We run a sample courier service between hospitals up to 8 km apart, and need a multirotor delivery drone with a cargo box for chilled test specimens.
We fly, service and repair the aircraft ourselves.

1. Supply 150 aircraft a year. This is a middle to premium purchase: pay for reliability, not for tooling that this volume can't repay.
2. Carry 5 kg, or at least 180 of our sample tubes. The tubes are 13 mm across and 100 mm long, with caps up to 17 mm across.
3. Keep the samples below 8 °C for 45 minutes in 30 °C air, using our gel packs of 190 x 110 x 10 mm.
4. Fly for 20 minutes on one charge with the full load.
5. After the loss of any one rotor, come down under control with the full load.
6. Stay within 2.0 m over the rotors, 550 mm standing height, and 15 kg with battery and empty box.
7. Keep at least 50 mm free under the box when standing on a pad.
8. Survive an upright landing at three times the loaded weight.
9. Work in rain and dust to IP54.
10. One person must be able to change the battery or the box without tools and without touching the other. Our exchange stations will later do the same.
11. The box must stay on if power fails, and staff must be able to free it from a dead aircraft.
12. Know its heading on steel roofs, where a compass can't be trusted.
13. Our workshop must be able to replace a damaged arm, motor or propeller with ordinary hand tools, without adhesive.

---

**What the brief loads onto the airframe**

At the brief's limit the aircraft takes off at 15 + 5 = 20 kg, or 196 N. The pieces add up to about 14.5 kg with battery and empty box but without wiring, so I check hover at 19.5 and 20 kg, and endurance and structure at 20 kg. A landing at three times the weight puts 20 x 9.81 x 3 / 2 = 294 N on each side of the gear. The loaded box weighs about 7 kg, so in the same landing it pulls with 206 N.

**Six rotors inside two metres**

Four rotors would be simplest. But each would have to hold 49 N all the time, and the loss of one brings the aircraft down. Eight propellers of 559 mm need a motor radius of at least 730 mm before their tips clear, which makes 2,020 mm overall. Six on a 600 mm radius leave 41 mm between discs and span 1,759 mm.

The 22 x 7.4 inch propeller gives 30 N at 3,300 rpm for 0.83 N m, and 55 N at 4,500 rpm for 1.52 N m. The direct-drive motor is rated at 0.9 N m, with a peak of 1.55.

- Hover at 19.5 kg: 31.9 N and 0.88 N m a rotor. At 20 kg it is 0.90 N m, the whole rating.
- Full thrust: 6 x 55 = 330 N, 1.7 times the weight at 20 kg.
- One rotor lost, with its opposite throttled back: four carry 49 N each at 1.36 N m. That is over the rating and under the peak, so the aircraft lands at once and doesn't fly on.

**Battery on top, box underneath**

A battery inside the body would have to come out past the box or through the electronics. I put it on the deck, where it lifts off upward, and hang the box below, where it leaves downward. Neither exchange touches the other.

The pack holds twelve 26 Ah pouch cells in series: 44.4 V x 26 Ah = 1,154 Wh, and 12 x 431 g = 5.2 kg. Six controllers limited to 30 A draw at most 180 A, within the 200 A blade connector. Two tapered pins lead the battery onto that connector, which floats by 1 mm. Two quarter-turn knobs hold the battery down on four rubber pads.

**Two thin plates instead of one thick one**

Thrust and landing loads meet in the centre. A single 3 mm plate would bend easily. Two 1.5 mm plates of 7075, 53 mm apart and tied by saddles, caps and four ribs, use the same metal and are far stiffer. They are laser cut, which needs no tooling. The saddles and caps are milled 6061.

Each arm is a 30 x 26 mm carbon tube held in two clamps. Full thrust on a side arm acts 422 mm beyond the outer clamp: 55 x 0.422 = 23 N m, over a section modulus of 1,155 mm³, gives 20 MPa. A 22 x 20 tube would also be strong enough, but nearly five times softer, and stiffness is what a spinning rotor asks for. Screws through tube, cap and pod keep the motor upright.

**Legs that would splay without a brace**

The skids run fore and aft 450 mm apart, so the box, once lowered, can be drawn out forward. Behind it hangs the modem's whip antenna. Each pair of legs leans out by 54 mm from top to skid. Alone, 294 N on that lever puts 16 N m into two M4 screws. A diagonal brace from the skid to the side arm turns the gear into a triangle, and then carries only about 77 N itself. The skid tube is worst beside the brace's tee: 147 N x 151 mm from the foot, less 115 N x 77 mm from the leg, over 166 mm³ gives 80 MPa. The tees are printed in ASA, because their crossing bores suit neither turning nor a cheap mould.

**A latch that stays shut without power**

An electromagnet would drop the box in a power failure, and a hook on a servo would hang the cargo on its gears. Here two spring-loaded sliders lie under the heads of four studs on the box. The weight goes from stud to slider, bed and lower plate. The servo only turns a cam that pushes the sliders apart. With the box hanging on them, each slider needs about 14 N of friction (0.2 on two faces at 34 N) plus 8 N of spring. On a 5.3 mm arm, two sliders take 0.23 N m, against the servo's rated 0.65. A pin under the belly lets a finger draw each slider on a dead aircraft.

**Keeping samples cold in a light box**

The box is formed ASA round a moulded foam liner with walls of about 9 mm. Two gel packs lie under a rack with 202 places. Taking foam at 0.035 W/m K, 0.3 m² and 30 K let in about 35 W. The packs' 0.4 kg of ice absorbs 134 kJ, which lasts about 64 minutes.

**Two antennas that see past the battery**

Heading comes from two satellite antennas. On the deck the battery, whose top is at 464 mm, would hide half the sky. Two hollow printed horns carry their faces to 466 mm, 536 mm apart. Their heads stay 17 mm inside the side rotors' tips. A 10 mm error between the two is then about 1° of heading.

**Skins, water and wiring**

Tub, cover, hood and box are thermoformed, since 150 sets don't repay injection moulds. The tub hangs on posts of its own, and the frame's screws pass it without squeezing plastic. A foam cord seals the cover, and rubber boots seal the arms. Rain may enter a motor. It drains through the pod cover, and the speed controller beside it is potted.

Every cable runs inside. Two power leads and a bus go through a slit bung into each arm, in loose turns that store over 50 mm of slack. Motors, speed controllers, flight controller, radios, connectors and propellers are bought.

**Building and opening it**

The lower plate is built up first with saddles, latch and converters. Tub, gear, distribution board and servo follow. Each arm is finished aside, slid in through its boot and clamped. The upper plate, flight controller, cover and horns close the body.

To change an arm, the workshop removes the knobs, pads, horns, cover and flight controller, unscrews the battery leads and unplugs the battery's bus, lifts off the upper plate, unplugs the arm, and frees four clamp screws and a pin. A side arm also has its brace bolt. That is a long list of screws, which I accept for a closed, stiff body. A broken leg means a new bonded gear side.

**Check against the brief**

Every test and change still open below holds up the release. Four trials come first: the loaded hover of point 4, the tethered flight of point 5, the freeing of a full box in point 11 and the shake test at the end.

1. 150 a year: not shown until the forming and foam tools are costed. Price: not costed.
2. 5 kg: thrust is enough, 1.7 times the weight at 20 kg, but lasting hover isn't shown. It takes 98% of the motors' rating at 19.5 kg and all of it at 20 kg, so they need a higher continuous rating. Tubes: met, 202.
3. Cooling: to be tested; about 64 minutes calculated. That counts the ice, not how heat from the lid reaches packs under the tubes. If the top tubes pass 8 °C, a pack must go above the rack, in a lid reshaped to make room for it.
4. 20 minutes: to be tested. With 22 Ah cells the aircraft would take off at 18.7 kg, and its rotors would take 1.77 kW at the shaft, about 2.4 kW from the battery at 75% efficiency. That would be 24 minutes to empty, but only 19.5 with a fifth kept in reserve. So the pack has 26 Ah cells, 0.8 kg heavier and in a hood 11 mm taller, still just below the faces of the patch antennas. At the full 20 kg hover draws 2,400 x (20 / 18.7)^1.5 = 2,650 W, so they last 0.8 x 44.4 V x 26 Ah / 2,650 W x 60 = 20.9 minutes, if a loaded hover confirms the 75%. A pack that has lost 5% of its capacity falls short, so a retirement limit must be set. And 8 km in 20 minutes asks for 6.7 m/s over the ground; in what headwind it can do that has yet to be worked out.
5. Rotor loss: thrust is enough; control to be tested. The two rotors beside the lost one turn alike, so levelling the aircraft also yaws it. The flight controller is therefore to be set to give up heading and stay level when a rotor fails, which is tried first on a tether.
6. Span: met, 1,759 mm. Height: met, about 480 mm. Mass: not yet shown. The pieces add up to 14.5 kg, but the wiring isn't in that sum and only 0.5 kg is left for it; the looms must be added up and the aircraft weighed.
7. Clearance: met, 68 mm.
8. Hard landing: to be tested, above all the bonded tees. A sideways skid loads the braces more.
9. IP54: to be tested. With the box off, four 15.5 mm stud holes stand open in the belly and need covers.
10. Exchange without tools: met by the locks. Whether one person can comfortably lift a full box between the legs: to be tested. Exchange stations: the battery's strap takes a hook, but turning the knobs by machine has yet to be tried.
11. Box stays on without power: met. Freeing it by hand: there is a pin for each slider, but the box must be held up meanwhile, or 7 kg can drop 68 mm onto a hand; to be tested with a full one. A label on the tub's wall over each pin calls for two people, one to carry the box by its side grips and one to hold both pins drawn until it is down.
12. Heading: to be tested on a steel roof.
13. Repair: met for arm, motor and propeller.

One more weakness remains. I estimate that the arms on their plates ring in several ways between 18 and 66 Hz, and hover turns at 49 to 57 revolutions a second. Balanced propellers and a flight controller on dampers are my answer, still to be tested. Neither moves a resonance, and with a chipped blade that could crack an arm in flight. So the arms, clamps or plates must be changed until no resonance lies within or close to 49 to 57 Hz. The flight controller is also to land the aircraft at half the vibration that the arms stand near hover speed. A shake test has yet to find that figure, as the flight controller's own sensors read it, and no aircraft carries samples before the limit is set.

design.py (build123d, millimetres) builds the pieces and their assembly, and ends with product, the parts list, where each made piece names the folder of its shop programs. Its other words: bodies: what moves as one, the first standing still; joins: how the copies of a body hold; joints: a tree, each at 0 in the pose drawn; after: joints that move first; holds_by: the pair that keeps a setting, or hand, or load; stops: copies that meet at the end of a range; followers: pushed along until they touch; springs: their two ends; cables: drawn only; order: each copy with the way it comes from, and how far; show: about six seconds of the product at work; comes_out: pulls right out; prop: only held or worked on; in_place: wound, tied or threaded where it sits; carries: the load of its use; yearly: how many are made in a year; spec: the ratings, loads, sizes and flows of such a product; drives: what moves each axis; tools: tool points with their payload; balances: it walks, flies, swims or balances. Part 1 of 4:

FILE: design.py
"""Six-rotor delivery drone with an exchangeable battery and an insulated cargo box."""

import functools
import math

from build123d import *


# ---------------------------------------------------------------- sizes

M3_CLEAR, M4_CLEAR = 3.4, 4.5
TAP_DRILL = {3: 2.5, 4: 3.3}
PITCH = {2: 0.4, 3: 0.5, 4: 0.7, 5: 0.8}
M3_DEPTH, CLAMP_THREAD, POST_THREAD, PLUG_THREAD = 8, 10, 9.5, 11.2  # depths of blind threads
LEAD_IN, GLUE_LINE = 0.4, 0.1
GASKET_T, GASKET_FITTED, ROUND_BOOT_T = 1, 0.8, 2  # flat rubber seals
M4_WASHER, CLINCH_HOLE, CLINCH_SHANK = 0.8, 4.2, 0.9
PIVOT_D, PIVOT_L, PIVOT_HOLE = 4, 4.5, 4.2  # a sleeve that its screw clamps to the shank of a clinch nut

# Arms of carbon tube
ARM_ANGLES = (0, 60, 120, 180, 240, 300)
ARM_Z, MOTOR_R = 336, 600
ARM_D, ARM_WALL = 30, 2
ARM_SEAT = ARM_D + 0.1  # bores that a ground tube slides into
ARM_START, ARM_END = 114, 564
BUNG_D, BUNG_T, BUNG_FLANGE, BUNG_SLIT = 27.2, 5, (29.5, 1.5), 0.8
POWER_LEAD, PHASE_LEAD, LOOM_LEAD = 3.4, 2.6, 2
POWER_Z, BUS_Z, LOOM_TWISTS = -8.2, 9, 4  # leads in an arm: heights over its axis, and loose turns that store 55 of slack
BLADE_ANGLES = (112, 100, 75, 94, 88, 147)

# Body: a twelve-sided tub with a facet square to each arm
SIDE_R, FACET_R, NOSE_R = 187, 231, 232
SIDE_FLAT, FLANK_ANGLE, BODY_CORNER = 45, 5, 26
BELLY_Z, RIM_Z = 299, 358
SHELL_T, TUB_DRAFT, TUB_EDGE = 1.5, 3, 3
SLOT_W, SLOT_Z = 32, 304.5
BOOT_W, BOOT_H, BOOT_T, BOOT_Z, BOOT_HOLE = 44, 55.5, 1.5, 301, 28.5
SHELL_SCREW_Z, SHELL_SCREW_ACROSS = 328, 39
HEAD_WAY, PLUG_WAY = 7, 20  # the frame's screws and the legs pass the tub's floor without touching it
COVER_LAP, SKIRT_Z, EAVE_Z, DECK_Z = 2.2, 356, 361, 373
DECK_INSET = (40, 30, 54)  # at the sides, the facets and the nose
RIDGE_INNER, RIDGE_OUTER, RIDGE_HALF, RIDGE_Z = 109, 180, 128, 394
RIDGE_SLOPE, RIDGE_EDGE = 30, 6
SEAL_D = 3

PLATE_T, PLATE_INSET = 1.5, 7
PLATE_Z = BELLY_Z + SHELL_T
FLOOR_Z = PLATE_Z + PLATE_T
ROOF_Z = 355
TOP_Z = ROOF_Z + PLATE_T
CLAMP_W, CLAMP_T, CLAMP_PITCH, CLAMP_GAP = 46, 8, 38, 1
CAP_PITCH, CAP_THREAD, HEAD_HOLE, KEY_HOLE = 24, 5.5, 6.5, 8.5  # the upper plate comes off with the arms still clamped
INNER_CLAMP_R, OUTER_CLAMP_INSET = 122, 13
GEAR_SADDLE_T, WING_H, WING_END = 14, 8.5, 46
RIB_R, RIB_L, RIB_TAB, RIB_TAB_PITCH, RIB_WINDOW = 117, 74, 10, 54, (40, 30, 8)
SHELL_POST_T, SHELL_POST_INSET, SHELL_POST_FOOT, SHELL_POST_PITCH = 7, 15, 15, 8
SPACER_D, SPACER_L, LONG_SPACER_L = 6, 15, 21

# Motor pod, about the crossing of the arm's and the motor's axis
POD_D, POD_H, POD_WALL, POD_DECK = 64, 36, 2, 3
NECK_W, NECK_END, NECK_BLEND = 36, 46, 8
SLEEVE_D, SLEEVE_END = 34, 88
LUG_W, LUG_DROP, PINCH_DROP, PINCH_X = 13, 23.5, 19.5, (82, 68)
LUG_END, KEEL_DROP, SLIT_W, SLIT_END = 62, 16.3, 2.5, 50
POD_PIN_X, POD_WAY_D = 41, 25
POD_BOSS_Y, POD_BOSS_D = 27, 8
POD_COVER_D, POD_COVER_T, DRAIN_D = 61.6, 1.5, 3
PHASE_X, PHASE_SLOT, PHASE_PLUG, PHASE_POLES = 23, (24, 9), (21, 8), 6  # the slot passes the motor's MR60 plug
LENS_W, LENS_TOP_W, LENS_H, LENS_Z, LENS_PROUD = 11, 8, 15, -1, 1
LENS_BACK_X, LAMP_BOARD = 25, (16, 22, 1.0)
ESC_SIZE, ESC_X, ESC_PITCH, HEAT_PAD_T = (36, 30, 9), -1, 22, 0.5
PHASE_MOUTH, PHASE_PLUG_L, LAMP_SOCKET = -6, 8, (13.5, 11)  # on the speed controller

# Motor and propeller
MOTOR_D, MOTOR_H = 64, 26
MOTOR_PCD, MOTOR_BASE_T, MOTOR_TUBE_D = 32, 5, 21
STATOR_D, STATOR_H, STATOR_Z, TEETH, MAGNETS = 57, 12, 7.5, 24, 28
SHAFT_D, BEARING_D, BEARING_W, BEARING_Z = 8, 16, 5, (2, 14)  # bearing 688
PILOT_D, PROP_PCD = 6, 18
PROP_PITCH, CAMBER = 188, 0.05  # 22 x 7.4 inch: 30 N for 0.83 N m at 3300 rpm, 55 N for 1.52 N m at 4500
HUB_D, HUB_H, PROP_PLATE_D, PROP_PLATE_T = 28, 9, 26, 2
BLADE = [  # radius, chord, thickness, share of the full pitch angle, height of the leading edge
    (8, 22, 8, 0, 4.5), (17, 24, 7.5, 0, 4.5), (32, 30, 6.2, 0.2, 5.5), (55, 44, 5, 0.7, 7), (85, 56, 4.2, 1, 7.3), (125, 57, 3.9, 1, 6.9),
    (170, 51, 3.4, 1, 6.8), (215, 42, 2.8, 1, 6.9), (250, 32, 2.2, 1, 7), (270, 23, 1.7, 1, 7), (279.5, 12, 1.4, 1, 7)]
TRAILING_LAND = 0.8

# Landing gear
LEG_D, LEG_WALL, GLUE_PLAY, SPIGOT_L = 16, 1, 0.15, 30
SKID_X, SKID_Z, SKID_HALF = 225, 14, 170
LEG_TOP, LEG_FOOT = Vector(171, 36, PLATE_Z), Vector(SKID_X, 95, SKID_Z)
SPIGOT_D, SPIGOT_LEAD, SPIGOT_BORE, SPIGOT_HOLLOW = LEG_D - 2 * LEG_WALL - GLUE_PLAY, 1, 10.5, 27
PLUG_D, PLUG_L, LEG_PIN_Z = 18, 6, 12
PLUG_HOLLOW, LEG_PIN_THREAD = 19, 4.8
TEE_D, TEE_BORE, TEE_L, TEE_SEAT, TEE_REACH = 21, 16.3, 36, 15, 42
FOOT_D, FOOT_L, FOOT_END = 2 * SKID_Z, 28, 5
BRACE_X, BRACE_DROP, BRACE_HOLE = 430, 25, 4.2
COLLAR_D, COLLAR_W, COLLAR_LUG, COLLAR_GAP = 35, 14, 3.5, 7
TANG_T, TANG_END, TANG_L, EYE_L = 6, 6, 12, 16

# Antenna horns
HEAD_X, HEAD_Z, HEAD_W, HEAD_H, HEAD_CORNER = 268, 455, 58, 20, 12
HEAD_YAW, HEAD_PITCH = 30, 8
DISH_T, CAP_WALL, CAP_SCREW = 4, 1.4, 21
HEAD_RING = (42, 1.5)  # O-ring
STALK_ROOT_D, STALK_D, STALK_BORE, STALK_X = 24, 16, 8, 153
STALK_MID, STALK_END = (212, 408), (262, 457)
STALK_FOOT, STALK_CORNER, STALK_PITCH = (40, 48, 5.5), 10, (20, 34)
STALK_POST_W, STALK_POST_T, STALK_POST_PITCH, STALK_THREAD = 34, 7, 24, 7.5
COAX_JACK_L, COAX_PLUG_L = 5, 9  # MCX pair in a stalk's foot

# Battery and its locks
PAD_D, PAD_H, PAD_SEAT, PAD_AT = 15, 8, 2.6, (94, 152)
PAD_Z = DECK_Z - 0.5  # the rubber pads are pressed onto the deck
PAD_SQUEEZE = 0.3  # the locks draw the battery into its pads
BATTERY_Z = PAD_Z + PAD_H - PAD_SQUEEZE
BATTERY_W, BATTERY_L, BATTERY_H, BATTERY_TAPER, BATTERY_CORNER = 214, 340, 84, 7, 16
HOOD_T, HOOD_EDGE = 1.2, 5
SCOOP_W, SCOOP_FOOT_W, SCOOP_Z, SCOOP_DEPTH = 80, 60, 24, 4
STRAP_W, STRAP_T, STRAP_PITCH, STRAP_SLIDE, STRAP_L, STRAP_BAR_W = 22, 1.5, 260, 11, 304, 14  # lifting strap
TRAY_FLOOR, TRAY_H, TRAY_WALL = 3, 10, 3
TONGUE_W, TONGUE_L = 20, 12
TRAY_LIP, LIP_ANGLE, GUTTER_W, GUTTER_DEPTH = 1.2, 30, 14, 3.5
FOAM_T, PORT_GASKET_T, PORT_GASKET_FITTED, PORT_GASKET_W = 10, 3, 2, 4
CELL, CELL_LAYERS, CELL_Y = (180, 105, 11.7), 6, 55
TAB, MINUS_TAB_W, TAB_Y = (3, 25, 0.6), 20, 25  # folded cell tabs; plus is the wide one, at +y
BMS_SIZE, BMS_PITCH, BMS_Y, BMS_TERMINAL_X, BALANCE_AT = (140, 42, 1.6), (130, 32), -138, 44, (20, 17)
PORT_Y, PORT_BODY, PORT_FLANGE, PORT_PITCH = 134, (42, 12), (78, 16, 5), 66
PORT_GAP, PORT_FLOAT, PORT_BACK, PORT_CUP, PORT_POST_PITCH = 2, 1, 11, 10, 35  # the housings stand apart, and the plug floats
FLOAT_BUSH_D, FLOAT_SCREW = 7, (4, 6)
GUIDE_PIN_D, GUIDE_PIN_L, GUIDE_TIP_D, GUIDE_TAPER, GUIDE_PIN_X = 8, 37, 4, 5, -48
GUIDE_HOLE, GUIDE_SLOT = GUIDE_PIN_D + 0.3, GUIDE_PIN_D + 2.3
LOCK_Y, POST_D, KNOB_D, KNOB_H, KNOB_SEAT = 190, 13, 14, 13, 9.3
POST_L = BATTERY_Z + TRAY_FLOOR - TOP_Z
TOE_L, TOE_W, TOE_T, TOE_RAMP = 18.5, 11, 9, 0.6
DETENT_R, DIMPLE_D, BALL_D, BALL_STROKE, BALL_SUNK = 13, 2, 2.5, 0.8, 0.48  # a ball plunger in the toe drops into the tongue
LOCK_MAGNET, BOX_MAGNET, MAGNET_GRIP = (8, 8), (4, 2), 0.08  # each gives its switch 3 to 4 mT; an open lock gives 0.5
LOCK_SENSOR_X = 8  # the switch lies past the end of the magnet's swing, so it is on only with the toe on the tongue
KNOB_BORE, KNOB_WELL = 5.1, 10.5
STOP_PIN_D, STOP_PIN_HOLE, STOP_PIN_L, STOP_PIN_R, STOP_PIN_PROUD = 2, 1.98, 8, 4.5, 3

# Cargo box: heights, then width and length at the corners
BOX_FOOT_Z, BOX_FLOOR_Z, CHINE_Z, CREASE_Z, CREASE_RISE, BOX_TOP_Z = 68, 76, 88, 236, 8, 296
BOX_FLOOR, BOX_CHINE, BOX_CREASE, BOX_TOP = (268, 322), (290, 350), (316, 376), (277, 337)
BOX_CROWN, BOX_CORNER, BOX_EDGE, BOX_T = 12, 24, 11, 1
SHOULDER_T, LAP_L, LAP_PLAY, LAP_DRAFT = 1.5, 16, 2, 0.045  # the bond line is 2 at the rim and 0.6 at its foot
LAP_Z = CREASE_Z - LAP_L
BOX_FOOT_AT, BOX_FOOT_D = (104, 130), 50
GRIP_Z, GRIP_W, GRIP_L, GRIP_H, GRIP_FLANGE = 157, 132, 150, 25, 5
HATCH, LID_PLAY, LID_SEAL, LID_SEAL_FITTED = (247, 269, 17), 0.75, (239, 262, 13.5), 2.1
STUD_AT, STUD_D, STUD_NECK, STUD_BASE_D, STUD_WAY, STUD_EDGE = (90, 150), 14, 6, 20, 15.5, 0.5
STUD_LIFT = 1.3  # a slider still enters the neck with the box pushed so far past its seat
STUD_SEAL_T, STUD_SEAL_Z = 3, BELLY_Z - 2
STUD_Z, STUD_SPIGOT, STUD_HOLE, STUD_THREAD = BOX_TOP_Z - SHOULDER_T, 8, 8.2, 9
BAR_W, BAR_T = 18, 2
LID_Z, LEDGE_Z, WELL_Z = 207, 98, 86  # the lid's plug ends just over the tubes' caps
LINER, LINER_FLANGE, HOLD, WELL, FOAM_DRAFT = (250, 273), (258, 281, 8), (227, 251), (218, 113), 0.6
WELL_PITCH, HEAD_NOTCH = 133, (10, 2.5)
LID_WALL, LID_FLOOR, FINGER_D, FINGER_PITCH = 6, 10, 25, 60
CATCH_W, CATCH_L, CATCH_HEEL, CATCH_T, CATCH_Z = 14, 25, 19, 1.5, BOX_TOP_Z
CATCH_SPRING_H = CLINCH_SHANK + PIVOT_L - BAR_T - SHOULDER_T - CATCH_T
COLD_PACK = (190, 110, 10)
RACK_T, RACK_GAP, RACK_GRID, RACK_PITCH, RACK_HOLE, RACK_SEAT = 2, 50, (15, 14), 17, 13.4, 9  # for 13 x 100 sample tubes with caps to 17
RACK_TIE_PITCH = 97  # a spacer beside each finger hole carries the floor when the rack is lifted
RACK_ROW = RACK_PITCH * math.sin(math.radians(60))

# Cargo latch
LATCH_TRAVEL, SLIDER_T, SLIDE_PLAY, BED_T = 7, 3, 0.3, 1.5
SLIDER_Z = FLOOR_Z + BED_T
CAM_GAP, OVERTRAVEL = 0.5, 1  # the cam is clear of a shut slider, and never drives it onto its open stop
CAM_THROW, SLIDER_TRAVEL = LATCH_TRAVEL + CAM_GAP, LATCH_TRAVEL + OVERTRAVEL
STEM_W, WAIST_W, TAIL_W = 27, 12, 3
CROSSBAR_Y = STUD_AT[1] + STUD_NECK / 2 + 0.2
CROSSBAR_W, CROSSBAR_L = 13, 204
SPRING_Y = CROSSBAR_Y + CROSSBAR_W
SPRING_D, SPRING_WIRE, SPRING_L, SPRING_FREE, SPRING_COILS = 5.8, 0.6, 28, 43, 22  # 5.4 N shut, 8 N open
RELEASE_AT, RELEASE_L, RELEASE_W, RELEASE_END = (-50, 196), 10, 14, 211  # a pin under the belly, by which a finger draws the slider
PIN_LABEL, PIN_LABEL_ACROSS, PIN_LABEL_Z = (36, 17, 0.5), 31, 313
GUIDE_H, STEM_GUIDE_Y, STEM_GUIDE_L, STEM_GUIDE_PITCH = 8, 50, 16, 22
TAIL_GUIDE_L, TAIL_GUIDE_PITCH, GUIDE_RIM = 9, 14, 9
TAIL_GUIDE_Y = SPRING_Y + SPRING_L + TAIL_GUIDE_L / 2
SERVO_EARS, SERVO_POSTS = [(x, y) for x in (-34.85, 14.65) for y in (-5, 5)], [(-45, 0), (27, 0)]  # standard servo, 49.5 x 10
SERVO_Z = FLOOR_Z + LONG_SPACER_L
SERVO_CASE, SERVO_MID, SERVO_PLATE_T = (40.4, 20, 36.7), -10.1, 3
HORN_D, HORN_TOP, HORN_PITCH = 20, 16.5, 14
CAM_R, CAM_NOSE = HORN_D / 2 + 0.5, 6.5  # the cam stands out past the servo's horn all round, and keeps the sliders off its rim
SWITCH_X, SWITCH_PITCH, SWITCH_T, SWITCH_PRESSED = 56, 9.5, 6.4, 8.05
SWITCH_HOLE, M2_WASHER = 3.2, 0.3  # wide holes let a switch be set by 0.6 each way

# Electronics
BOARD_FLAT, BOARD_END, BOARD_T, BOARD_POST = 78, 80, 2, (22, 24)
BOARD_Z = FLOOR_Z + SPACER_L
BOARD_TOP = BOARD_Z + BOARD_T
OUTLET_R, OUTLET_POLES, LOOM_AT = 62, 7.2, (71, 20)  # XT60PW
TERMINAL_AT, TERMINAL_H, TERMINAL_PINS, TERMINAL_HOLE, TERMINAL_ROWS = (11, 68), 7.5, 2.54, 1.5, 5
TERMINAL_WAY = 12  # the battery leads are screwed down through the upper plate
PLUG_GRIP = 0.06  # a plug is this much wider than its socket
XA_PITCH, XA_TOP, VH_PITCH, VH_TOP = 2.5, 9.8, 3.96, 16.5  # JST XA for signals and 5 V, JST VH where the pack's voltage is
SENSOR, SENSOR_PITCH, BOX_SENSOR_AT = (22, 8, 6), 15, (-56, 146)
STANDOFF_L, DAMPER_H = 25, 8
TRAY_Z = BOARD_TOP + STANDOFF_L + DAMPER_H
CONTROLLER, CONTROLLER_PITCH = (64, 38, 15), 54
BAY_Y, BAY_PITCH = 164, (58, 49)  # single-board computer, holes 58 x 49
MODULE, MODULE_PITCH, MODULE_AT = (46, 26, 14), 36, (135, 90)
RADIO_PITCH = 28
RANGEFINDER_AT, RANGEFINDER_PITCH = (40, 211), 27
BUTTON_X, BUTTON_Z, BUTTON_HOLE, JACK_HOLE = -28, 334, 16.5, 6.5
WALL_SEAL_T, WALL_SEAL_FITTED = 1.5, 1.3  # rubber washers on the tub's wall
WHIP_Y, WHIP_Z, WHIP_GAP, WHIP_REACH, WHIP_L = 29, 316, 4, 27, 183
CAMERA_Y, CAMERA_D, CAMERA_Z, CAMERA_TOP_Z = 237, 13, 289, 304
CAMERA_TAB_Y, CAMERA_TAB_T, CAMERA_PITCH = 219, 3, 22

UP = (Align.CENTER, Align.CENTER, Align.MIN)
DOWN = (Align.CENTER, Align.CENTER, Align.MAX)


# ---------------------------------------------------------------- places

def corners(x, y):
    return [(x, y), (-x, y), (-x, -y), (x, -y)]


def pair(pitch):
    return (-pitch / 2, pitch / 2)


def plan(places):
    return [(p.position.X, p.position.Y) for p in places]


def wall_plane(angle, reach, z, across=0):
    """On the outside of the tub's leaning wall: x along the wall, y up it, z out of it."""
    lean = math.radians(TUB_DRAFT)
    wall = Plane((reach - (RIM_Z - z) * math.tan(lean), across, z), x_dir=(0, 1, 0), z_dir=(math.cos(lean), 0, -math.sin(lean)))
    return Plane(Rot(Z=angle) * wall.location)


def head_place(side):
    return Pos(side * HEAD_X, 0, HEAD_Z) * Rot(X=-HEAD_PITCH) * Rot(Z=side * HEAD_YAW % 90)


def leg_place(sx, sy):
    """At a leg's top: z down the leg, x level."""
    top, foot = (Vector(sx * p.X, sy * p.Y, p.Z) for p in (LEG_TOP, LEG_FOOT))
    return Plane(top, x_dir=Vector(0, 0, 1).cross(foot - top), z_dir=foot - top).location


def tee_place(sx, sy):
    """At a leg's foot: x along the skid toward its middle, z up in the plane of the two legs."""
    return Plane((sx * SKID_X, sy * LEG_FOOT.Y, SKID_Z), x_dir=(0, -sy, 0), z_dir=(sx * (LEG_TOP.X - SKID_X), 0, LEG_TOP.Z - SKID_Z)).location


FLIP = Rot(X=180)
HALF_TURNS = [Rot(Z=0), Rot(Z=180)]
ARMS = [Rot(Z=a) for a in ARM_ANGLES]
WALL_R = [FACET_R if a % 180 else SIDE_R for a in ARM_ANGLES]
PODS = [arm * Pos(MOTOR_R, 0, ARM_Z) for arm in ARMS]
CLAMPS = [arm * Pos(r, 0, ARM_Z) for arm, wall in zip(ARMS, WALL_R) for r in (INNER_CLAMP_R, wall - OUTER_CLAMP_INSET)]
CLAMP_HOLES = plan(c * Pos(0, y) for c in CLAMPS for y in pair(CLAMP_PITCH))
CAP_HOLES = plan(c * Pos(0, y) for c in CLAMPS for y in pair(CAP_PITCH))
ARM_PINS = plan(CLAMPS[::2])
GEAR_CLAMPS = (1, 7)  # the side arms' outer clamps take the legs
GEAR_CLAMP_X = SIDE_R - OUTER_CLAMP_INSET - LEG_TOP.X
RIBS = [Rot(Z=a) * Pos(RIB_R, 0, FLOOR_Z) for a in (30, 150, 210, 330)]
SHELL_FIXINGS = [(a, SHELL_SCREW_ACROSS * (1 if a % 180 == 60 else -1)) for a in ARM_ANGLES if a % 180]
SHELL_WALLS = [wall_plane(a, FACET_R, SHELL_SCREW_Z, across) for a, across in SHELL_FIXINGS]
SHELL_POSTS = [Rot(Z=a) * Pos(FACET_R - SHELL_POST_INSET, across, FLOOR_Z) * Rot(Z=-90) for a, across in SHELL_FIXINGS]
SHELL_SEAT = SHELL_POSTS[0].inverse() * SHELL_WALLS[0].offset(-SHELL_T).location
SHELL_POST_HOLES = plan(post * Pos(0, y) for post in SHELL_POSTS for y in pair(SHELL_POST_PITCH))
BAY_POSTS = plan(t * Pos(x, BAY_Y + y) for t in HALF_TURNS for x, y in corners(BAY_PITCH[0] / 2, BAY_PITCH[1] / 2))
GUIDE_HOLES = plan(t * Pos(x, y) for t in HALF_TURNS for pitch, y in ((STEM_GUIDE_PITCH, STEM_GUIDE_Y), (TAIL_GUIDE_PITCH, TAIL_GUIDE_Y)) for x in pair(pitch))
MODULE_HOLES = [(x + dx, y) for x, y in corners(*MODULE_AT) for dx in pair(MODULE_PITCH)]
RANGEFINDER_HOLES = [(RANGEFINDER_AT[0] + dx, RANGEFINDER_AT[1]) for dx in pair(RANGEFINDER_PITCH)]
BELLY_HOLES = corners(*BOARD_POST) + BAY_POSTS + SERVO_POSTS + SHELL_POST_HOLES + MODULE_HOLES + RANGEFINDER_HOLES
RELEASE_PINS = plan(t * Pos(*RELEASE_AT) for t in HALF_TURNS)
PIN_LABELS = [wall_plane(a, NOSE_R, PIN_LABEL_Z, PIN_LABEL_ACROSS).location for a in (90, 270)]  # on the tub's wall, over each release pin
BOX_SENSORS = [t * Pos(*BOX_SENSOR_AT, FLOOR_Z) for t in HALF_TURNS]
LOCK_SENSORS = [t * Pos(LOCK_SENSOR_X, LOCK_Y + DETENT_R, TOP_Z) for t in HALF_TURNS]
BOX_SENSOR_HOLES, LOCK_SENSOR_HOLES = (plan(s * Pos(x, 0) for s in sensors for x in pair(SENSOR_PITCH)) for sensors in (BOX_SENSORS, LOCK_SENSORS))
CAMERA_HOLES = [(x, -CAMERA_TAB_Y) for x in pair(CAMERA_PITCH)]
SWITCHES = [t * Pos(SWITCH_X, CROSSBAR_Y - SWITCH_PRESSED, FLOOR_Z) for t in HALF_TURNS]
SWITCH_HOLES = plan(s * Pos(x, 0) for s in SWITCHES for x in pair(SWITCH_PITCH))
PLUS_TAB, MINUS_TAB = (((CELL[0] + TAB[0]) / 2, y, 0) for y in (TAB_Y, -TAB_Y))
CATCHES = [t * Pos(0, STUD_AT[1], STUD_Z) for t in HALF_TURNS]
GUIDE_PINS = [(GUIDE_PIN_X, PORT_Y), (GUIDE_PIN_X, -PORT_Y)]
LOCKS = [t * Pos(0, -LOCK_Y, TOP_Z) for t in HALF_TURNS]
PORT_HOLES = [(x, PORT_Y) for x in pair(PORT_PITCH)]
BMS_POSTS = [(x, BMS_Y + y) for x, y in corners(BMS_PITCH[0] / 2, BMS_PITCH[1] / 2)]
BUTTON_WALL = wall_plane(90, NOSE_R, BUTTON_Z, -BUTTON_X)
BUTTON_SEAT = BUTTON_WALL.offset(WALL_SEAL_FITTED).location
WHIP_WALLS = [wall_plane(180, SIDE_R, WHIP_Z, -WHIP_Y), wall_plane(90, NOSE_R, WHIP_Z)]  # the second, for the modem, hangs behind the box
LOOM_SOCKETS = [arm * Pos(LOOM_AT[0], LOOM_AT[1] * (-1 if a % 180 == 60 else 1), BOARD_TOP) * Rot(Z=90) for arm, a in zip(ARMS, ARM_ANGLES)]
LOOM_SOCKETS.append(Pos(8, 21, BOARD_TOP))  # the battery's bus
STOP_SOCKET = Pos(-8, 21, BOARD_TOP)
SIGNAL_SOCKETS = [Pos(0, y, BOARD_TOP) for y in (-42, -66)]  # flight controller, computer
CONVERTER_SOCKETS = [Pos(x, y, BOARD_TOP) for x, y in ((46, 6), (-46, -26), (46, -26))]  # servo, rail A, rail B
OUTLETS = [arm * Pos(OUTLET_R, 0, BOARD_TOP) for arm in ARMS]
TERMINALS = [Pos(x, TERMINAL_AT[1], BOARD_TOP) for x in pair(2 * TERMINAL_AT[0])]
RACK_PLACES = [((row - (RACK_GRID[0] - 1) / 2) * RACK_ROW, (n - (RACK_GRID[1] - 1) / 2 + (-1) ** row / 4) * RACK_PITCH) for row in range(RACK_GRID[0]) for n in range(RACK_GRID[1])]
RACK_POSTS = [(x, side * (HOLD[1] / 2 - 6)) for side, rows in ((-1, RACK_GRID[0] - 1), (1, RACK_GRID[0] - 3)) for x in pair(rows * RACK_ROW)]
RACK_FINGERS = [(x, -RACK_PITCH / 4) for x in pair(4 * RACK_ROW)]
RACK_POSTS += [(x, RACK_FINGERS[0][1]) for x in pair(RACK_TIE_PITCH)]

STALK_Z = EAVE_Z + (RIDGE_OUTER - STALK_X) * math.tan(math.radians(RIDGE_SLOPE))
STALK_FEET = [t * Pos(STALK_X, 0, STALK_Z) * Rot(Y=RIDGE_SLOPE) for t in HALF_TURNS]
STALK_POSTS = [t * Pos(STALK_X, y, TOP_Z) * Rot(Z=-90) for t in HALF_TURNS for y in pair(STALK_PITCH[1])]
STALK_SCREWS = corners(STALK_PITCH[0] / 2, STALK_PITCH[1] / 2)
STALK_SEAT = Pos(0, 0, STALK_Z - TOP_Z) * Rot(X=-RIDGE_SLOPE) * Pos(0, 0, -SHELL_T)
POST_HOLES = corners(*PAD_AT) + GUIDE_PINS + plan(LOCKS) + plan(post * Pos(0, y) for post in STALK_POSTS for y in pair(STALK_POST_PITCH))

LEG_RUN = LEG_FOOT - LEG_TOP
LEG_LEAN = LEG_RUN.get_angle(Vector(0, 0, -1))
PLUG_FACE = Rot(X=180 + LEG_LEAN)
LEG_PIN = Pos(0, 0, LEG_PIN_Z) * Rot(X=-90)
LEG_SPLAY = 90 - LEG_RUN.get_angle(Vector(0, 1, 0))
LEG_L = round(LEG_RUN.length - PLUG_L - TEE_SEAT - 0.5)
BRACE_RUN = Vector(SKID_X - BRACE_X, 0, SKID_Z - ARM_Z + BRACE_DROP)
BRACE_L = round(BRACE_RUN.length - EYE_L - TEE_SEAT - 0.5)
LAP_X = BOX_CREASE[0] / 2 - LAP_L * LAP_DRAFT
BOX_LEAN = math.degrees(math.atan2(LAP_X - BOX_CHINE[0] / 2, LAP_Z - CHINE_Z))
GRIP_X = LAP_X - (LAP_Z - GRIP_Z) * math.tan(math.radians(BOX_LEAN))


# ---------------------------------------------------------------- shared outlines and features

def body_outline(z, inset):
    """The body's plan at height z; inset is one size, or one each for sides, facets and nose."""
    at_side, at_facet, at_nose = inset if isinstance(inset, tuple) else (inset,) * 3
    side, facet, nose = SIDE_R - at_side, FACET_R - at_facet, NOSE_R - at_nose
    sin, cos, flank = math.sin(math.radians(60)), math.cos(math.radians(60)), math.tan(math.radians(FLANK_ANGLE))
    y = (facet - cos * (side + SIDE_FLAT * flank)) / (sin - cos * flank)
    quarter = [(side, SIDE_FLAT), (side - (y - SIDE_FLAT) * flank, y), ((facet - nose * sin) / cos, nose)]
    half = [(x, -y) for x, y in reversed(quarter)] + quarter
    with BuildSketch(Plane.XY.offset(z)) as outline:
        Polygon(*half, *[(-x, -y) for x, y in half], align=None)
        fillet(outline.vertices(), max(BODY_CORNER - at_facet, 12))
    return outline.sketch


def box_outline(z, width, length, inset=0, crown=BOX_CROWN):
    """The box's plan: straight sides, crowned ends."""
    x, y = width / 2 - inset, length / 2 - inset
    tip = y + crown * x / (BOX_CREASE[0] / 2)
    with BuildSketch(Plane.XY.offset(z)) as outline:
        Polygon((x, -y), (x, y), (0, tip), (-x, y), (-x, -y), (0, -tip), align=None)
        tips = outline.vertices().filter_by(lambda v: abs(v.X) < 1)
        fillet(outline.vertices() - tips, BOX_CORNER - inset)
        fillet(outline.vertices().filter_by(lambda v: abs(v.X) < 1), 300 - inset)
    return outline.sketch


def rounded(z, width, length, radius):
    with BuildSketch(Plane.XY.offset(z)) as outline:
        RectangleRounded(width, length, radius)
    return outline.sketch


def lens_outline(x, play=0):
    with BuildSketch(Plane.YZ.offset(x)) as outline:
        low, high, rise = LENS_W / 2 - play, LENS_TOP_W / 2 - play, LENS_H / 2 - play
        Polygon((-low, LENS_Z - rise), (low, LENS_Z - rise), (high, LENS_Z + rise), (-high, LENS_Z + rise), align=None)
        fillet(outline.vertices(), 2 - play)
    return outline.sketch


def drill_depth(size, depth):
    """The tap drill goes three pitches past the thread."""
    return depth + 3 * PITCH[size]


@functools.cache
def tapped(size, depth):
    """The room of a blind tapped hole that runs down from the origin."""
    core, end = TAP_DRILL[size] / 2, drill_depth(size, depth)
    with BuildPart() as hole:
        with BuildSketch(Plane.XZ):
            Polygon((0, 0), (0, -end - core * math.tan(math.radians(20))), (core, -end), (core, -depth), (size / 2, -depth), (size / 2, 0), align=None)
        revolve(axis=Axis.Z)
    return hole.part


def tube(outside, bore, length):
    with BuildPart() as piece:
        with BuildSketch():
            Circle(outside / 2)
            Circle(bore / 2, mode=Mode.SUBTRACT)
        extrude(amount=length)
    return piece.part


# ---------------------------------------------------------------- body shells

@functools.cache
def tub_form(wall=0, past=0):
    """The tub's outside or, with a wall, the room in it, running on past the rim."""
    slope = math.tan(math.radians(TUB_DRAFT))
    with BuildPart() as form:
        loft([body_outline(z, wall + (RIM_Z - z) * slope) for z in (BELLY_Z + wall, RIM_Z + past)], ruled=True)
        fillet(form.edges().group_by(Axis.Z)[0], TUB_EDGE - wall)
    return form.part


def arm_slot(plane):
    with BuildSketch(plane) as slot:
        Circle(SLOT_W / 2)
        Rectangle(SLOT_W, ARM_Z - SLOT_Z, align=(Align.CENTER, Align.MAX))
        fillet(slot.vertices().group_by(Axis.Y)[0], 3.5)
    return slot.sketch


def belly_openings():
    """Diameters and places of the holes that the tub's floor and the lower plate share"""
    return [(M3_CLEAR, CAMERA_HOLES), (6, [(0, -CAMERA_TAB_Y)]), (POST_D + 1, [RANGEFINDER_AT]), (STUD_WAY, corners(*STUD_AT))]


def frame_screws():
    return CLAMP_HOLES + BELLY_HOLES + GUIDE_HOLES + BOX_SENSOR_HOLES


def tub_openings():
    return belly_openings() + [(HEAD_WAY, frame_screws() + SWITCH_HOLES + plan(CATCHES)), (PLUG_WAY, corners(LEG_TOP.X, LEG_TOP.Y))]


def release_slot():
    """The way of a slider's release pin"""
    with BuildSketch() as slot:
        with Locations((RELEASE_AT[0], RELEASE_AT[1] + SLIDER_TRAVEL / 2)):
            SlotCenterToCenter(SLIDER_TRAVEL, SPACER_D + 1.5, rotation=90)
    return slot.sketch


def port_window(play):
    return rounded(0, PORT_BODY[0] + 2 * play, PORT_BODY[1] + 2 * play, 3 + play)


def make_body_tub():
    with BuildPart() as tub:
        add(tub_form())
        add(tub_form(SHELL_T, 1), mode=Mode.SUBTRACT)
        for arm, reach in zip(ARMS, WALL_R):
            extrude(arm_slot(Plane(arm * Pos(reach + 2, 0, ARM_Z) * Plane.YZ.location)), amount=-12, mode=Mode.SUBTRACT)
        with BuildSketch(Plane.XY.offset(BELLY_Z - 1)):
            for d, places in tub_openings():
                with Locations(*places):
                    Circle(d / 2)
            with Locations(*HALF_TURNS):
                add(release_slot())
        extrude(amount=SHELL_T + 2, mode=Mode.SUBTRACT)
        with Locations(BUTTON_WALL):
            Cylinder(BUTTON_HOLE / 2, 8, mode=Mode.SUBTRACT)  # 16 mm panel button
        with Locations(*WHIP_WALLS):
            Cylinder(JACK_HOLE / 2, 8, mode=Mode.SUBTRACT)  # SMA bulkhead, 1/4-36
        with Locations(*SHELL_WALLS):
            Cylinder(M3_CLEAR / 2, 8, mode=Mode.SUBTRACT)
    return tub.part


def ridge_form(wall):
    """Steep toward the battery, sloping outward and at both ends."""
    run = lambda z, slope: (z - wall - EAVE_Z) / math.tan(math.radians(slope)) + wall / math.sin(math.radians(slope))
    with BuildPart() as ridge:
        with BuildSketch(Plane.XZ) as section:
            Polygon(*[(RIDGE_INNER + run(z, 84), z - wall) for z in (RIDGE_Z, EAVE_Z)], *[(RIDGE_OUTER - run(z, RIDGE_SLOPE), z - wall) for z in (EAVE_Z, RIDGE_Z)], align=None)
            fillet(section.vertices().group_by(Axis.Y)[-1], RIDGE_EDGE - wall)
        extrude(amount=RIDGE_HALF, both=True)
        for side in (1, -1):
            end = Pos(0, side * (RIDGE_HALF - 1), EAVE_Z) * Rot(X=-side * RIDGE_SLOPE)
            split(bisect_by=Plane(end).offset(-wall), keep=Keep.BOTTOM)
            slope = ridge.faces().filter_by(Plane(end))[0]
            fillet(slope.edges().filter_by(lambda e: e.center().Z > EAVE_Z + 1), TUB_EDGE - wall)
    return ridge.part


@functools.cache
def cover_form(wall=0, past=0):
    """A skirt, a low hipped roof up to the battery's deck, and a ridge along each side of the battery."""
    eave = EAVE_Z - 0.75 * wall
    with BuildPart() as form:
        loft([body_outline(SKIRT_Z - past, wall - COVER_LAP - 0.1 * past), body_outline(eave, wall - COVER_LAP + 0.4),
              body_outline(DECK_Z - wall, DECK_INSET)], ruled=True)
        fillet(form.edges().filter_by_position(Axis.Z, eave - 0.01, eave + 0.01), TUB_EDGE - wall)
        with Locations(*HALF_TURNS):
            add(ridge_form(wall))
        collar = Pos(0, PORT_Y, BATTERY_Z - PORT_GASKET_FITTED - wall) * port_window(PORT_FLOAT + PORT_GASKET_W + 2 - wall / 2)
        extrude(collar, amount=DECK_Z - BATTERY_Z + PORT_GASKET_FITTED, taper=-35)  # keeps water on the deck from the connector
    return form.part


def cover_openings():
    return [(M3_CLEAR, corners(*PAD_AT)), (GUIDE_PIN_D + 1, GUIDE_PINS), (POST_D + 1, plan(LOCKS))]


def make_top_cover():
    with BuildPart() as cover:
        add(cover_form())
        add(cover_form(SHELL_T, 1), mode=Mode.SUBTRACT)
        with BuildSketch(Plane.XY.offset(EAVE_Z)):
            for d, places in cover_openings():
                with Locations(*places):
                    Circle(d / 2)
            with Locations((0, PORT_Y)):
                add(port_window(PORT_FLOAT + 0.5))  # battery connector
        extrude(amount=20, mode=Mode.SUBTRACT)
        with Locations(*STALK_FEET):
            Cylinder(STALK_BORE / 2, 8, mode=Mode.SUBTRACT)
            with Locations(*STALK_SCREWS):
                Cylinder(M3_CLEAR / 2, 8, mode=Mode.SUBTRACT)
    return cover.part


def make_arm_boot():
    """Closes the slot from inside, and is stretched over the arm."""
    with BuildPart() as boot:
        with BuildSketch():
            with Locations((0, BOOT_Z + BOOT_H / 2 - ARM_Z)):
                RectangleRounded(BOOT_W, BOOT_H, 4)
            Circle(BOOT_HOLE / 2, mode=Mode.SUBTRACT)
        extrude(amount=BOOT_T)
    return boot.part


def make_camera_pod():
    """A barrel ahead of the nose, a duct back under the belly, and a tab for two screws."""
    reach, drop = CAMERA_Y - CAMERA_TAB_Y, BELLY_Z - CAMERA_Z
    with BuildPart() as pod:
        Cylinder(CAMERA_D / 2, CAMERA_TOP_Z - CAMERA_Z, align=UP)
        fillet(pod.edges().group_by(Axis.Z)[-1], 2.5)
        with BuildSketch(Plane.XY.offset(2)):
            with Locations((0, reach / 2)):
                SlotCenterToCenter(reach, 10, rotation=90)
        extrude(amount=drop - 2)
        with BuildSketch(Plane.XY.offset(drop)):
            with Locations((0, reach)):
                SlotCenterToCenter(CAMERA_PITCH, 8)
                with GridLocations(CAMERA_PITCH, 0, 2, 1):
                    Circle(M3_CLEAR / 2, mode=Mode.SUBTRACT)
        extrude(amount=-CAMERA_TAB_T)
        Cylinder(4.6, drop - 1, align=UP, mode=Mode.SUBTRACT)  # camera seat
        with BuildSketch(Plane.XY.offset(3.5)):
            with Locations((0, reach / 2)):
                SlotCenterToCenter(reach, 6, rotation=90)
        extrude(amount=drop - 3.5, mode=Mode.SUBTRACT)  # cable duct
    return pod.part


# ---------------------------------------------------------------- antenna horns

def stalk_path(side):
    root = (STALK_FEET[side < 0] * Pos(0, 0, STALK_FOOT[2])).position
    with BuildLine() as path:
        ThreePointArc(root, *[(side * x, 0, z) for x, z in (STALK_MID, STALK_END)])
    return path.edge()


def antenna_stalk(side):
    """A tapered, hollow horn from a foot on the cover's ridge to the dish that carries the patch antenna."""
    path, foot, head = stalk_path(side), Plane(STALK_FEET[side < 0]), Plane(head_place(side))
    centre, turn = Axis(path.arc_center, (0, -side, 0)), math.degrees(path.length / path.radius)
    start = Plane(path @ 0, x_dir=(0, 1, 0), z_dir=path % 0)
    with BuildPart() as stalk:
        for share in (-0.11, 0.1, 0.3, 0.5, 0.7, 0.9, 1.1):
            with BuildSketch(Plane(Pos(path.arc_center) * Rot(Y=-side * share * turn) * Pos(-path.arc_center) * start.location)):
                Circle((STALK_ROOT_D + share * (STALK_D - STALK_ROOT_D)) / 2)
        loft()
        with BuildSketch(start, mode=Mode.PRIVATE) as bore:
            Circle(STALK_BORE / 2)
        split(bisect_by=foot.offset(STALK_FOOT[2] - 0.5), keep=Keep.TOP)
        split(bisect_by=head.offset(1), keep=Keep.BOTTOM)
        with BuildSketch(foot.offset(GASKET_FITTED)):
            RectangleRounded(*STALK_FOOT[:2], STALK_CORNER)
        extrude(amount=STALK_FOOT[2] - GASKET_FITTED, taper=20)
        with BuildSketch(head.offset(DISH_T)):
            RectangleRounded(HEAD_W, HEAD_W, HEAD_CORNER)
        extrude(amount=-DISH_T, taper=25)
        revolve(bore.sketch.rotate(centre, 1), centre, turn + 3, mode=Mode.SUBTRACT)  # for the coaxial cable
        with BuildSketch(head.offset(DISH_T)):
            Circle(HEAD_RING[0] / 2 + 1.85)
            Circle(HEAD_RING[0] / 2 - 0.35, mode=Mode.SUBTRACT)
        extrude(amount=-1.15, mode=Mode.SUBTRACT)  # O-ring groove
        with Locations(head), Locations((CAP_SCREW, CAP_SCREW), (-CAP_SCREW, -CAP_SCREW)):
            Cylinder(1.25, 3 * DISH_T, mode=Mode.SUBTRACT)
        with Locations(foot):
            Cylinder(STALK_BORE / 2 + GLUE_LINE, 2 * STALK_FOOT[2] + 1, align=UP, mode=Mode.SUBTRACT)  # seat of the MCX jack
            with Locations(*STALK_SCREWS):
                Cylinder(M3_CLEAR / 2, 3 * STALK_FOOT[2], mode=Mode.SUBTRACT)
    return stalk.part


def make_right_stalk():
    return antenna_stalk(1)


def make_left_stalk():
    return antenna_stalk(-1)


def make_stalk_gasket():
    """Under a stalk's foot"""
    with BuildPart() as gasket:
        with BuildSketch():
            RectangleRounded(*STALK_FOOT[:2], STALK_CORNER)
            Circle(STALK_BORE / 2, mode=Mode.SUBTRACT)
            with Locations(*STALK_SCREWS):
                Circle(M3_CLEAR / 2, mode=Mode.SUBTRACT)
        extrude(amount=GASKET_T)
    return gasket.part


def make_antenna_cap():
    height, bosses = HEAD_H - DISH_T, [(CAP_SCREW, CAP_SCREW), (-CAP_SCREW, -CAP_SCREW)]
    with BuildPart() as cap:
        extrude(rounded(0, HEAD_W, HEAD_W, HEAD_CORNER), amount=height, taper=2)
        fillet(cap.edges().group_by(Axis.Z)[-1], 4)
        offset(amount=-CAP_WALL, openings=cap.faces().sort_by(Axis.Z)[0])
        with BuildSketch():  # a round wall bears on the O-ring
            with Locations(*bosses):
                Circle(3)
            Circle(HEAD_RING[0] / 2 + 1.5)
            Circle(HEAD_RING[0] / 2, mode=Mode.SUBTRACT)
        extrude(amount=height - CAP_WALL / 2)
        with Locations(*bosses):
            Cylinder(0.85, 8, align=UP, mode=Mode.SUBTRACT)
    return cap.part


# ---------------------------------------------------------------- arms, pods and propellers

def make_arm():
    with BuildPart() as arm:
        with BuildSketch(Plane.YZ):
            Circle(ARM_D / 2)
            Circle(ARM_D / 2 - ARM_WALL, mode=Mode.SUBTRACT)
        extrude(amount=ARM_END - ARM_START)
        with Locations((INNER_CLAMP_R - ARM_START, 0), (MOTOR_R - POD_PIN_X - ARM_START, 0)):
            Cylinder(3.2 / 2, ARM_D, align=UP, mode=Mode.SUBTRACT)  # two pin screws keep the motor upright
    return arm.part


def pod_room(z):
    """The controller's room in the pod, between two screw bosses"""
    with BuildSketch(Plane.XY.offset(z)) as room:
        Circle(POD_D / 2 - POD_WALL)
        with Locations((0, POD_BOSS_Y), (0, -POD_BOSS_Y)):
            Circle(POD_BOSS_D / 2, mode=Mode.SUBTRACT)
        fillet(room.vertices().filter_by(lambda v: abs(v.Y) > POD_BOSS_Y + 1), 5.5)
    return room.sketch


def pod_plan(z):
    with BuildSketch(Plane.XY.offset(z)) as outline:
        Circle(POD_D / 2)
        Rectangle(NECK_END, NECK_W, align=(Align.MAX, Align.CENTER))
        fillet(outline.vertices().filter_by(lambda v: -NECK_END + 1 < v.X < 0), NECK_BLEND)
    return outline.sketch


def sleeve_section(x):
    """A teardrop: round above, running down to the width of the pinch lugs."""
    turn = math.atan2(LUG_W / 2, LUG_DROP) + math.acos(SLEEVE_D / 2 / math.hypot(LUG_W / 2, LUG_DROP))
    y, z = SLEEVE_D / 2 * math.sin(turn), -SLEEVE_D / 2 * math.cos(turn)
    with BuildSketch(Plane.YZ.offset(x)) as section:
        with BuildLine():
            ThreePointArc((y, z), (0, SLEEVE_D / 2), (-y, z))
            Polyline((-y, z), (-LUG_W / 2, -LUG_DROP), (LUG_W / 2, -LUG_DROP), (y, z))
        make_face()
    return section.sketch


def make_motor_pod():
    """A drum under the motor, with a slit sleeve that pinches the arm."""
    top = POD_H / 2
    with BuildPart() as pod:
        extrude(sleeve_section(-SLEEVE_END), amount=SLEEVE_END - NECK_END)
        split(bisect_by=Plane.XY.offset(-KEEL_DROP))
        with Locations((-(SLEEVE_END + LUG_END) / 2, 0, -KEEL_DROP)):
            Box(SLEEVE_END - LUG_END, LUG_W, LUG_DROP - KEEL_DROP, align=DOWN)
        extrude(pod_plan(-top), amount=POD_H)
        extrude(pod_room(-top), amount=POD_H - POD_DECK, mode=Mode.SUBTRACT)
        with Locations((0, 0, -top)):
            Cylinder(POD_COVER_D / 2 + 0.2, POD_COVER_T, align=UP, mode=Mode.SUBTRACT)
        with Locations(Plane.YZ.offset(-SLEEVE_END)):
            Cylinder(ARM_SEAT / 2, SLEEVE_END - MOTOR_R + ARM_END, align=UP, mode=Mode.SUBTRACT)
            Cone(ARM_SEAT / 2 + LEAD_IN, ARM_SEAT / 2, LEAD_IN, align=UP, mode=Mode.SUBTRACT)
            Cylinder(POD_WAY_D / 2, SLEEVE_END - 20, align=UP, mode=Mode.SUBTRACT)
        with BuildSketch(Plane.XY.offset(-ARM_D / 2 + 1)):
            with Locations((-SLEEVE_END, 0)):
                SlotCenterToCenter(2 * (SLEEVE_END - SLIT_END), SLIT_W)
        extrude(amount=-LUG_DROP, mode=Mode.SUBTRACT)
        with Locations(Plane.XZ), Locations(*[(-x, -PINCH_DROP) for x in PINCH_X]):
            Cylinder(M3_CLEAR / 2, LUG_W, align=UP, mode=Mode.SUBTRACT)
            Cylinder(3 / 2, LUG_W, align=DOWN, mode=Mode.SUBTRACT)
        with BuildSketch(Plane.XY.offset(top)):  # motor seat, 4 x M4 on a 32 circle
            Circle(13 / 2)
            with PolarLocations(MOTOR_PCD / 2, 4, 45):
                Circle(M4_CLEAR / 2)
            with Locations((-PHASE_X, 0)):
                SlotOverall(*PHASE_SLOT, rotation=90)
            with Locations((-POD_PIN_X, 0)):
                Circle(3 / 2)
        extrude(amount=-POD_DECK - 1, mode=Mode.SUBTRACT)
        extrude(lens_outline(LENS_BACK_X), amount=10, mode=Mode.SUBTRACT)
        with Locations(*[Pos(0, y, POD_COVER_T - top) * FLIP for y in pair(2 * POD_BOSS_Y)]):
            add(tapped(3, M3_DEPTH), mode=Mode.SUBTRACT)
    return pod.part


def make_lamp_lens():
    """Goes into the pod's window from inside; the lamp board lies on its back."""
    with BuildPart() as lens:
        with BuildSketch(Plane.YZ.offset(LENS_BACK_X)):
            with Locations((0, LENS_Z)):
                RectangleRounded(*LAMP_BOARD[:2], 2)
        extrude(amount=10, taper=1)
        Cylinder(POD_D / 2 - POD_WALL - 0.05, POD_H, rotation=(0, 0, 180), mode=Mode.INTERSECT)
        extrude(lens_outline(LENS_BACK_X, 0.05), amount=10, taper=1)
        Cylinder(POD_D / 2 + LENS_PROUD, POD_H, rotation=(0, 0, 180), mode=Mode.INTERSECT)
        with BuildSketch(Plane.YZ.offset(LENS_BACK_X)):
            with Locations((0, LENS_Z)):
                RectangleRounded(LAMP_BOARD[0] - 3, LAMP_BOARD[1] - 3, 1)
        extrude(amount=2.8, taper=1, mode=Mode.SUBTRACT)  # room for the LED
        extrude(lens_outline(LENS_BACK_X, 1.5), amount=6.2, taper=1, mode=Mode.SUBTRACT)
    return lens.part


def blade_line(row):
    """Leading and trailing edge of a blade section, each as (y, z)."""
    radius, chord, _, share, rise = row
    angle = share * math.atan(PROP_PITCH / (2 * math.pi * radius))
    width = chord * math.cos(angle)
    ahead = width * (0.5 - 0.12 * share)
    return (ahead, rise), (ahead - width, rise - chord * math.sin(angle))


def blade_section(row, hand):
    """A cambered four-digit aerofoil with a land at its trailing edge."""
    radius, chord, thickness, share, _ = row
    (y0, z0), (y1, z1) = blade_line(row)

    def point(s, face):
        half = 5 * thickness * (0.2969 * s ** 0.5 - 0.126 * s - 0.3516 * s ** 2 + 0.2843 * s ** 3 - 0.1036 * s ** 4) + s ** 2 * TRAILING_LAND / 2
        return radius, hand * (y0 + (y1 - y0) * s), z0 + (z1 - z0) * s + 4 * CAMBER * share * chord * s * (1 - s) + face * half

    stations = (0.02, 0.08, 0.18, 0.33, 0.52, 0.75, 1)
    with BuildLine() as section:
        skin = Spline(*[point(s, 1) for s in reversed(stations)], point(0, 0), *[point(s, -1) for s in stations])
        Line(skin @ 1, skin @ 0)
    return Face(section.wire())


@functools.cache
def propeller(hand):
    """Pressed carbon on a foam core; the blades thicken into the hub."""
    with BuildPart() as prop:
        blade = loft([blade_section(row, hand) for row in BLADE])
        add(blade, rotation=(0, 0, 180))
        with BuildSketch(Plane.YZ):
            Polygon((0, 0), (HUB_D / 2 - 0.3, 0), (HUB_D / 2, HUB_H / 2), (HUB_D / 2 - 0.3, HUB_H), (0, HUB_H), align=None)
        revolve(axis=Axis.Z)
        Cylinder(PILOT_D / 2 + 0.1, HUB_H, align=UP, mode=Mode.SUBTRACT)
        with GridLocations(PROP_PCD, 0, 2, 1):
            Cylinder(M3_CLEAR / 2, HUB_H, align=UP, mode=Mode.SUBTRACT)
    return prop.part


def make_anticlockwise_propeller():
    return propeller(1)

def make_clockwise_propeller():
    return propeller(-1)


# ---------------------------------------------------------------- landing gear

def make_leg():
    with BuildPart() as leg:
        add(tube(LEG_D, LEG_D - 2 * LEG_WALL, LEG_L))
        with Locations(Pos(0, 0, -PLUG_L) * LEG_PIN):
            Cylinder(3.2 / 2, LEG_D, align=UP, mode=Mode.SUBTRACT)
    return leg.part


def make_brace():
    return tube(LEG_D, LEG_D - 2 * LEG_WALL, BRACE_L)


def make_skid():
    return tube(LEG_D, LEG_D - 2 * LEG_WALL, 2 * SKID_HALF)


def tee(splay):
    """A sleeve on the skid, along x, with a socket that leans by splay."""
    with BuildPart() as piece:
        Cylinder(TEE_D / 2 + 0.5, TEE_L, rotation=(0, 90, 0))
        chamfer(piece.edges().filter_by(GeomType.CIRCLE), 1)
        with Locations(Rot(Y=splay)):
            Cone(TEE_D / 2, TEE_D / 2 - 0.5, TEE_REACH, align=UP)
            with Locations((0, 0, TEE_SEAT)):
                Cylinder(TEE_BORE / 2, TEE_REACH, align=UP, mode=Mode.SUBTRACT)
            with Locations((0, 0, TEE_REACH)):
                Cone(TEE_BORE / 2, TEE_BORE / 2 + LEAD_IN, LEAD_IN, align=DOWN, mode=Mode.SUBTRACT)
            Cylinder(5, TEE_SEAT, align=UP, mode=Mode.SUBTRACT)  # vents the bond
        Cylinder(TEE_BORE / 2, TEE_L, rotation=(0, 90, 0), mode=Mode.SUBTRACT)
        with Locations(*[t * Plane.YZ.offset(TEE_L / 2).location for t in HALF_TURNS]):
            Cone(TEE_BORE / 2, TEE_BORE / 2 + LEAD_IN, LEAD_IN, align=DOWN, mode=Mode.SUBTRACT)
    return piece.part


def make_leg_tee():
    return tee(LEG_SPLAY)


def make_brace_tee():
    return tee(0)


def make_foot():
    """A rubber cap on each end of a skid."""
    with BuildPart() as foot:
        Cylinder(FOOT_D / 2, FOOT_L, align=UP)
        fillet(foot.edges().group_by(Axis.Z)[-1], 6)
        Cylinder(LEG_D / 2 + 0.05, FOOT_L - FOOT_END, align=UP, mode=Mode.SUBTRACT)
        chamfer(foot.edges().group_by(Axis.Z)[0].sort_by(SortBy.RADIUS)[0], 1)
    return foot.part


# ---------------------------------------------------------------- battery hood and cargo box

@functools.cache
def hood_form(wall=0, past=0):
    """A tapered block with a sunk panel in each end, open at the top."""
    slope = BATTERY_TAPER / (BATTERY_H - TRAY_FLOOR)
    levels = [(z, wall + (z - TRAY_FLOOR) * slope) for z in (TRAY_FLOOR + GLUE_LINE - past, BATTERY_H - wall)]
    with BuildPart() as form:
        loft([rounded(z, BATTERY_W - 2 * inset, BATTERY_L - 2 * inset, BATTERY_CORNER - inset) for z, inset in levels], ruled=True)
        for turn in HALF_TURNS:
            for z, width, depth in ((SCOOP_Z - SCOOP_DEPTH, SCOOP_FOOT_W, -0.3), (SCOOP_Z, SCOOP_FOOT_W, SCOOP_DEPTH), (BATTERY_H + 1, SCOOP_W, SCOOP_DEPTH)):
                y, half = BATTERY_L / 2 - wall - (z - TRAY_FLOOR) * slope - depth, width / 2 - 1.5 * SCOOP_DEPTH + wall / 3
                with BuildSketch(Plane(turn).offset(z - wall / 2)):
                    Polygon((-half, y), (half, y), (half + 12, y + 8), (-half - 12, y + 8), align=None)
            loft(ruled=True, mode=Mode.SUBTRACT)
        fillet(form.edges().group_by(Axis.Z)[-1], HOOD_EDGE - wall)
    return form.part


def make_battery_hood():
    with BuildPart() as hood:
        add(hood_form())
        add(hood_form(HOOD_T, 1), mode=Mode.SUBTRACT)
        with Locations((0, 0, BATTERY_H)), GridLocations(0, STRAP_PITCH, 1, 2):
            Hole(PIVOT_HOLE / 2, 2 * HOOD_T)  # for the strap's sleeves
    return hood.part


def make_battery_strap():
    """Lies flat in flight; lifted, it slides on its sleeves and rises 50 for a hand or the station's hook"""
    with BuildPart() as strap:
        with BuildSketch():
            RectangleRounded(STRAP_W, STRAP_L, 8)
            with GridLocations(0, STRAP_PITCH + STRAP_SLIDE, 1, 2):
                SlotCenterToCenter(STRAP_SLIDE, PIVOT_D + SLIDE_PLAY, rotation=90, mode=Mode.SUBTRACT)
        extrude(amount=STRAP_T)
    return strap.part


def make_strap_bar():
    """Bonded under the hood's top: it takes the strap's pull, and leads the weight to the end walls"""
    with BuildPart() as bar:
        with BuildSketch():
            RectangleRounded(STRAP_BAR_W, STRAP_L, 5)
            with GridLocations(0, STRAP_PITCH, 1, 2):
                Circle(CLINCH_HOLE / 2, mode=Mode.SUBTRACT)
        extrude(amount=BAR_T)
    return bar.part


@functools.cache
def box_tub_form(wall=0, past=0):
    """Four feet, a chamfered foot line, leaning walls, and an upright band that the shoulder's skirt is bonded into."""
    with BuildPart() as form:
        band = [box_outline(z, *BOX_CREASE, wall + (CREASE_Z - z) * LAP_DRAFT) for z in (LAP_Z, CREASE_Z + CREASE_RISE + 1 + past)]
        loft([box_outline(BOX_FLOOR_Z + wall, *BOX_FLOOR, 0.4 * wall), box_outline(CHINE_Z + 0.5 * wall, *BOX_CHINE, wall), *band], ruled=True)
        with Locations(*[(x, y, BOX_FOOT_Z + wall) for x, y in corners(*BOX_FOOT_AT)]):
            rise = BOX_FLOOR_Z - BOX_FOOT_Z
            Cone(BOX_FOOT_D / 2 - rise - 0.4 * wall, BOX_FOOT_D / 2 - 0.4 * wall, rise, align=UP)
    return form.part


def crease_height(x):
    return CREASE_Z + CREASE_RISE * (1 - (2 * x / BOX_CREASE[0]) ** 2)


def over_crease():
    """All that lies above the seam, which arches over each end of the box."""
    half = BOX_CREASE[0] / 2 + 5
    with BuildPart() as room:
        with BuildSketch(Plane.XZ):
            with BuildLine():
                arch = ThreePointArc(*[(x, crease_height(x)) for x in (-half, 0, half)])
                Polyline(arch @ 1, (half, BOX_TOP_Z), (-half, BOX_TOP_Z), arch @ 0)
            make_face()
        extrude(amount=BOX_CREASE[1], both=True)
    return room.part


def make_box_tub():
    with BuildPart() as tub:
        add(box_tub_form())
        add(box_tub_form(BOX_T, 1), mode=Mode.SUBTRACT)
        add(over_crease(), mode=Mode.SUBTRACT)
    return tub.part


def skirt_outline(z, wall=0):
    return box_outline(z, *BOX_CREASE, BOX_T + LAP_PLAY + wall + (z - CREASE_Z) * LAP_DRAFT)


@functools.cache
def box_shoulder_form(wall=0, past=0):
    """Slopes down to the seam, and runs on as a skirt inside the tub."""
    low = LAP_Z - 10
    spread = (BOX_TOP_Z - low) / (BOX_TOP_Z - CREASE_Z)
    width, length = (top + (crease - 2 * (BOX_T + LAP_PLAY) - top) * spread for top, crease in zip(BOX_TOP, BOX_CREASE))
    with BuildPart() as form:
        loft([box_outline(low, width, length + 3, wall, BOX_CROWN + 2), box_outline(BOX_TOP_Z - wall, *BOX_TOP, 0.7 * wall)], ruled=True)
        fillet(form.edges().group_by(Axis.Z)[-1], BOX_EDGE - wall)
        loft([skirt_outline(z, wall) for z in (LAP_Z - past, BOX_TOP_Z + 1)], ruled=True, mode=Mode.INTERSECT)
    return form.part


def make_seam_bond():
    """The gap-filling adhesive between skirt and tub, which takes up what two formings differ by"""
    levels = (LAP_Z, CREASE_Z + CREASE_RISE + 1)
    with BuildPart() as bond:
        loft([box_outline(z, *BOX_CREASE, BOX_T + (CREASE_Z - z) * LAP_DRAFT) for z in levels], ruled=True)
        loft([skirt_outline(z) for z in levels], ruled=True, mode=Mode.SUBTRACT)
        add(over_crease(), mode=Mode.SUBTRACT)
    return bond.part


def make_box_shoulder():
    with BuildPart() as shoulder:
        add(box_shoulder_form())
        add(box_shoulder_form(SHOULDER_T, 1), mode=Mode.SUBTRACT)
        with BuildSketch(Plane.XY.offset(BOX_TOP_Z + 1)):  # hatch, and holes for studs and catches
            RectangleRounded(*HATCH)
            with Locations(*corners(*STUD_AT)):
                Circle(STUD_HOLE / 2)
            with Locations(*plan(CATCHES)):
                Circle(PIVOT_HOLE / 2)
        extrude(amount=-SHOULDER_T - 2, mode=Mode.SUBTRACT)
    return shoulder.part
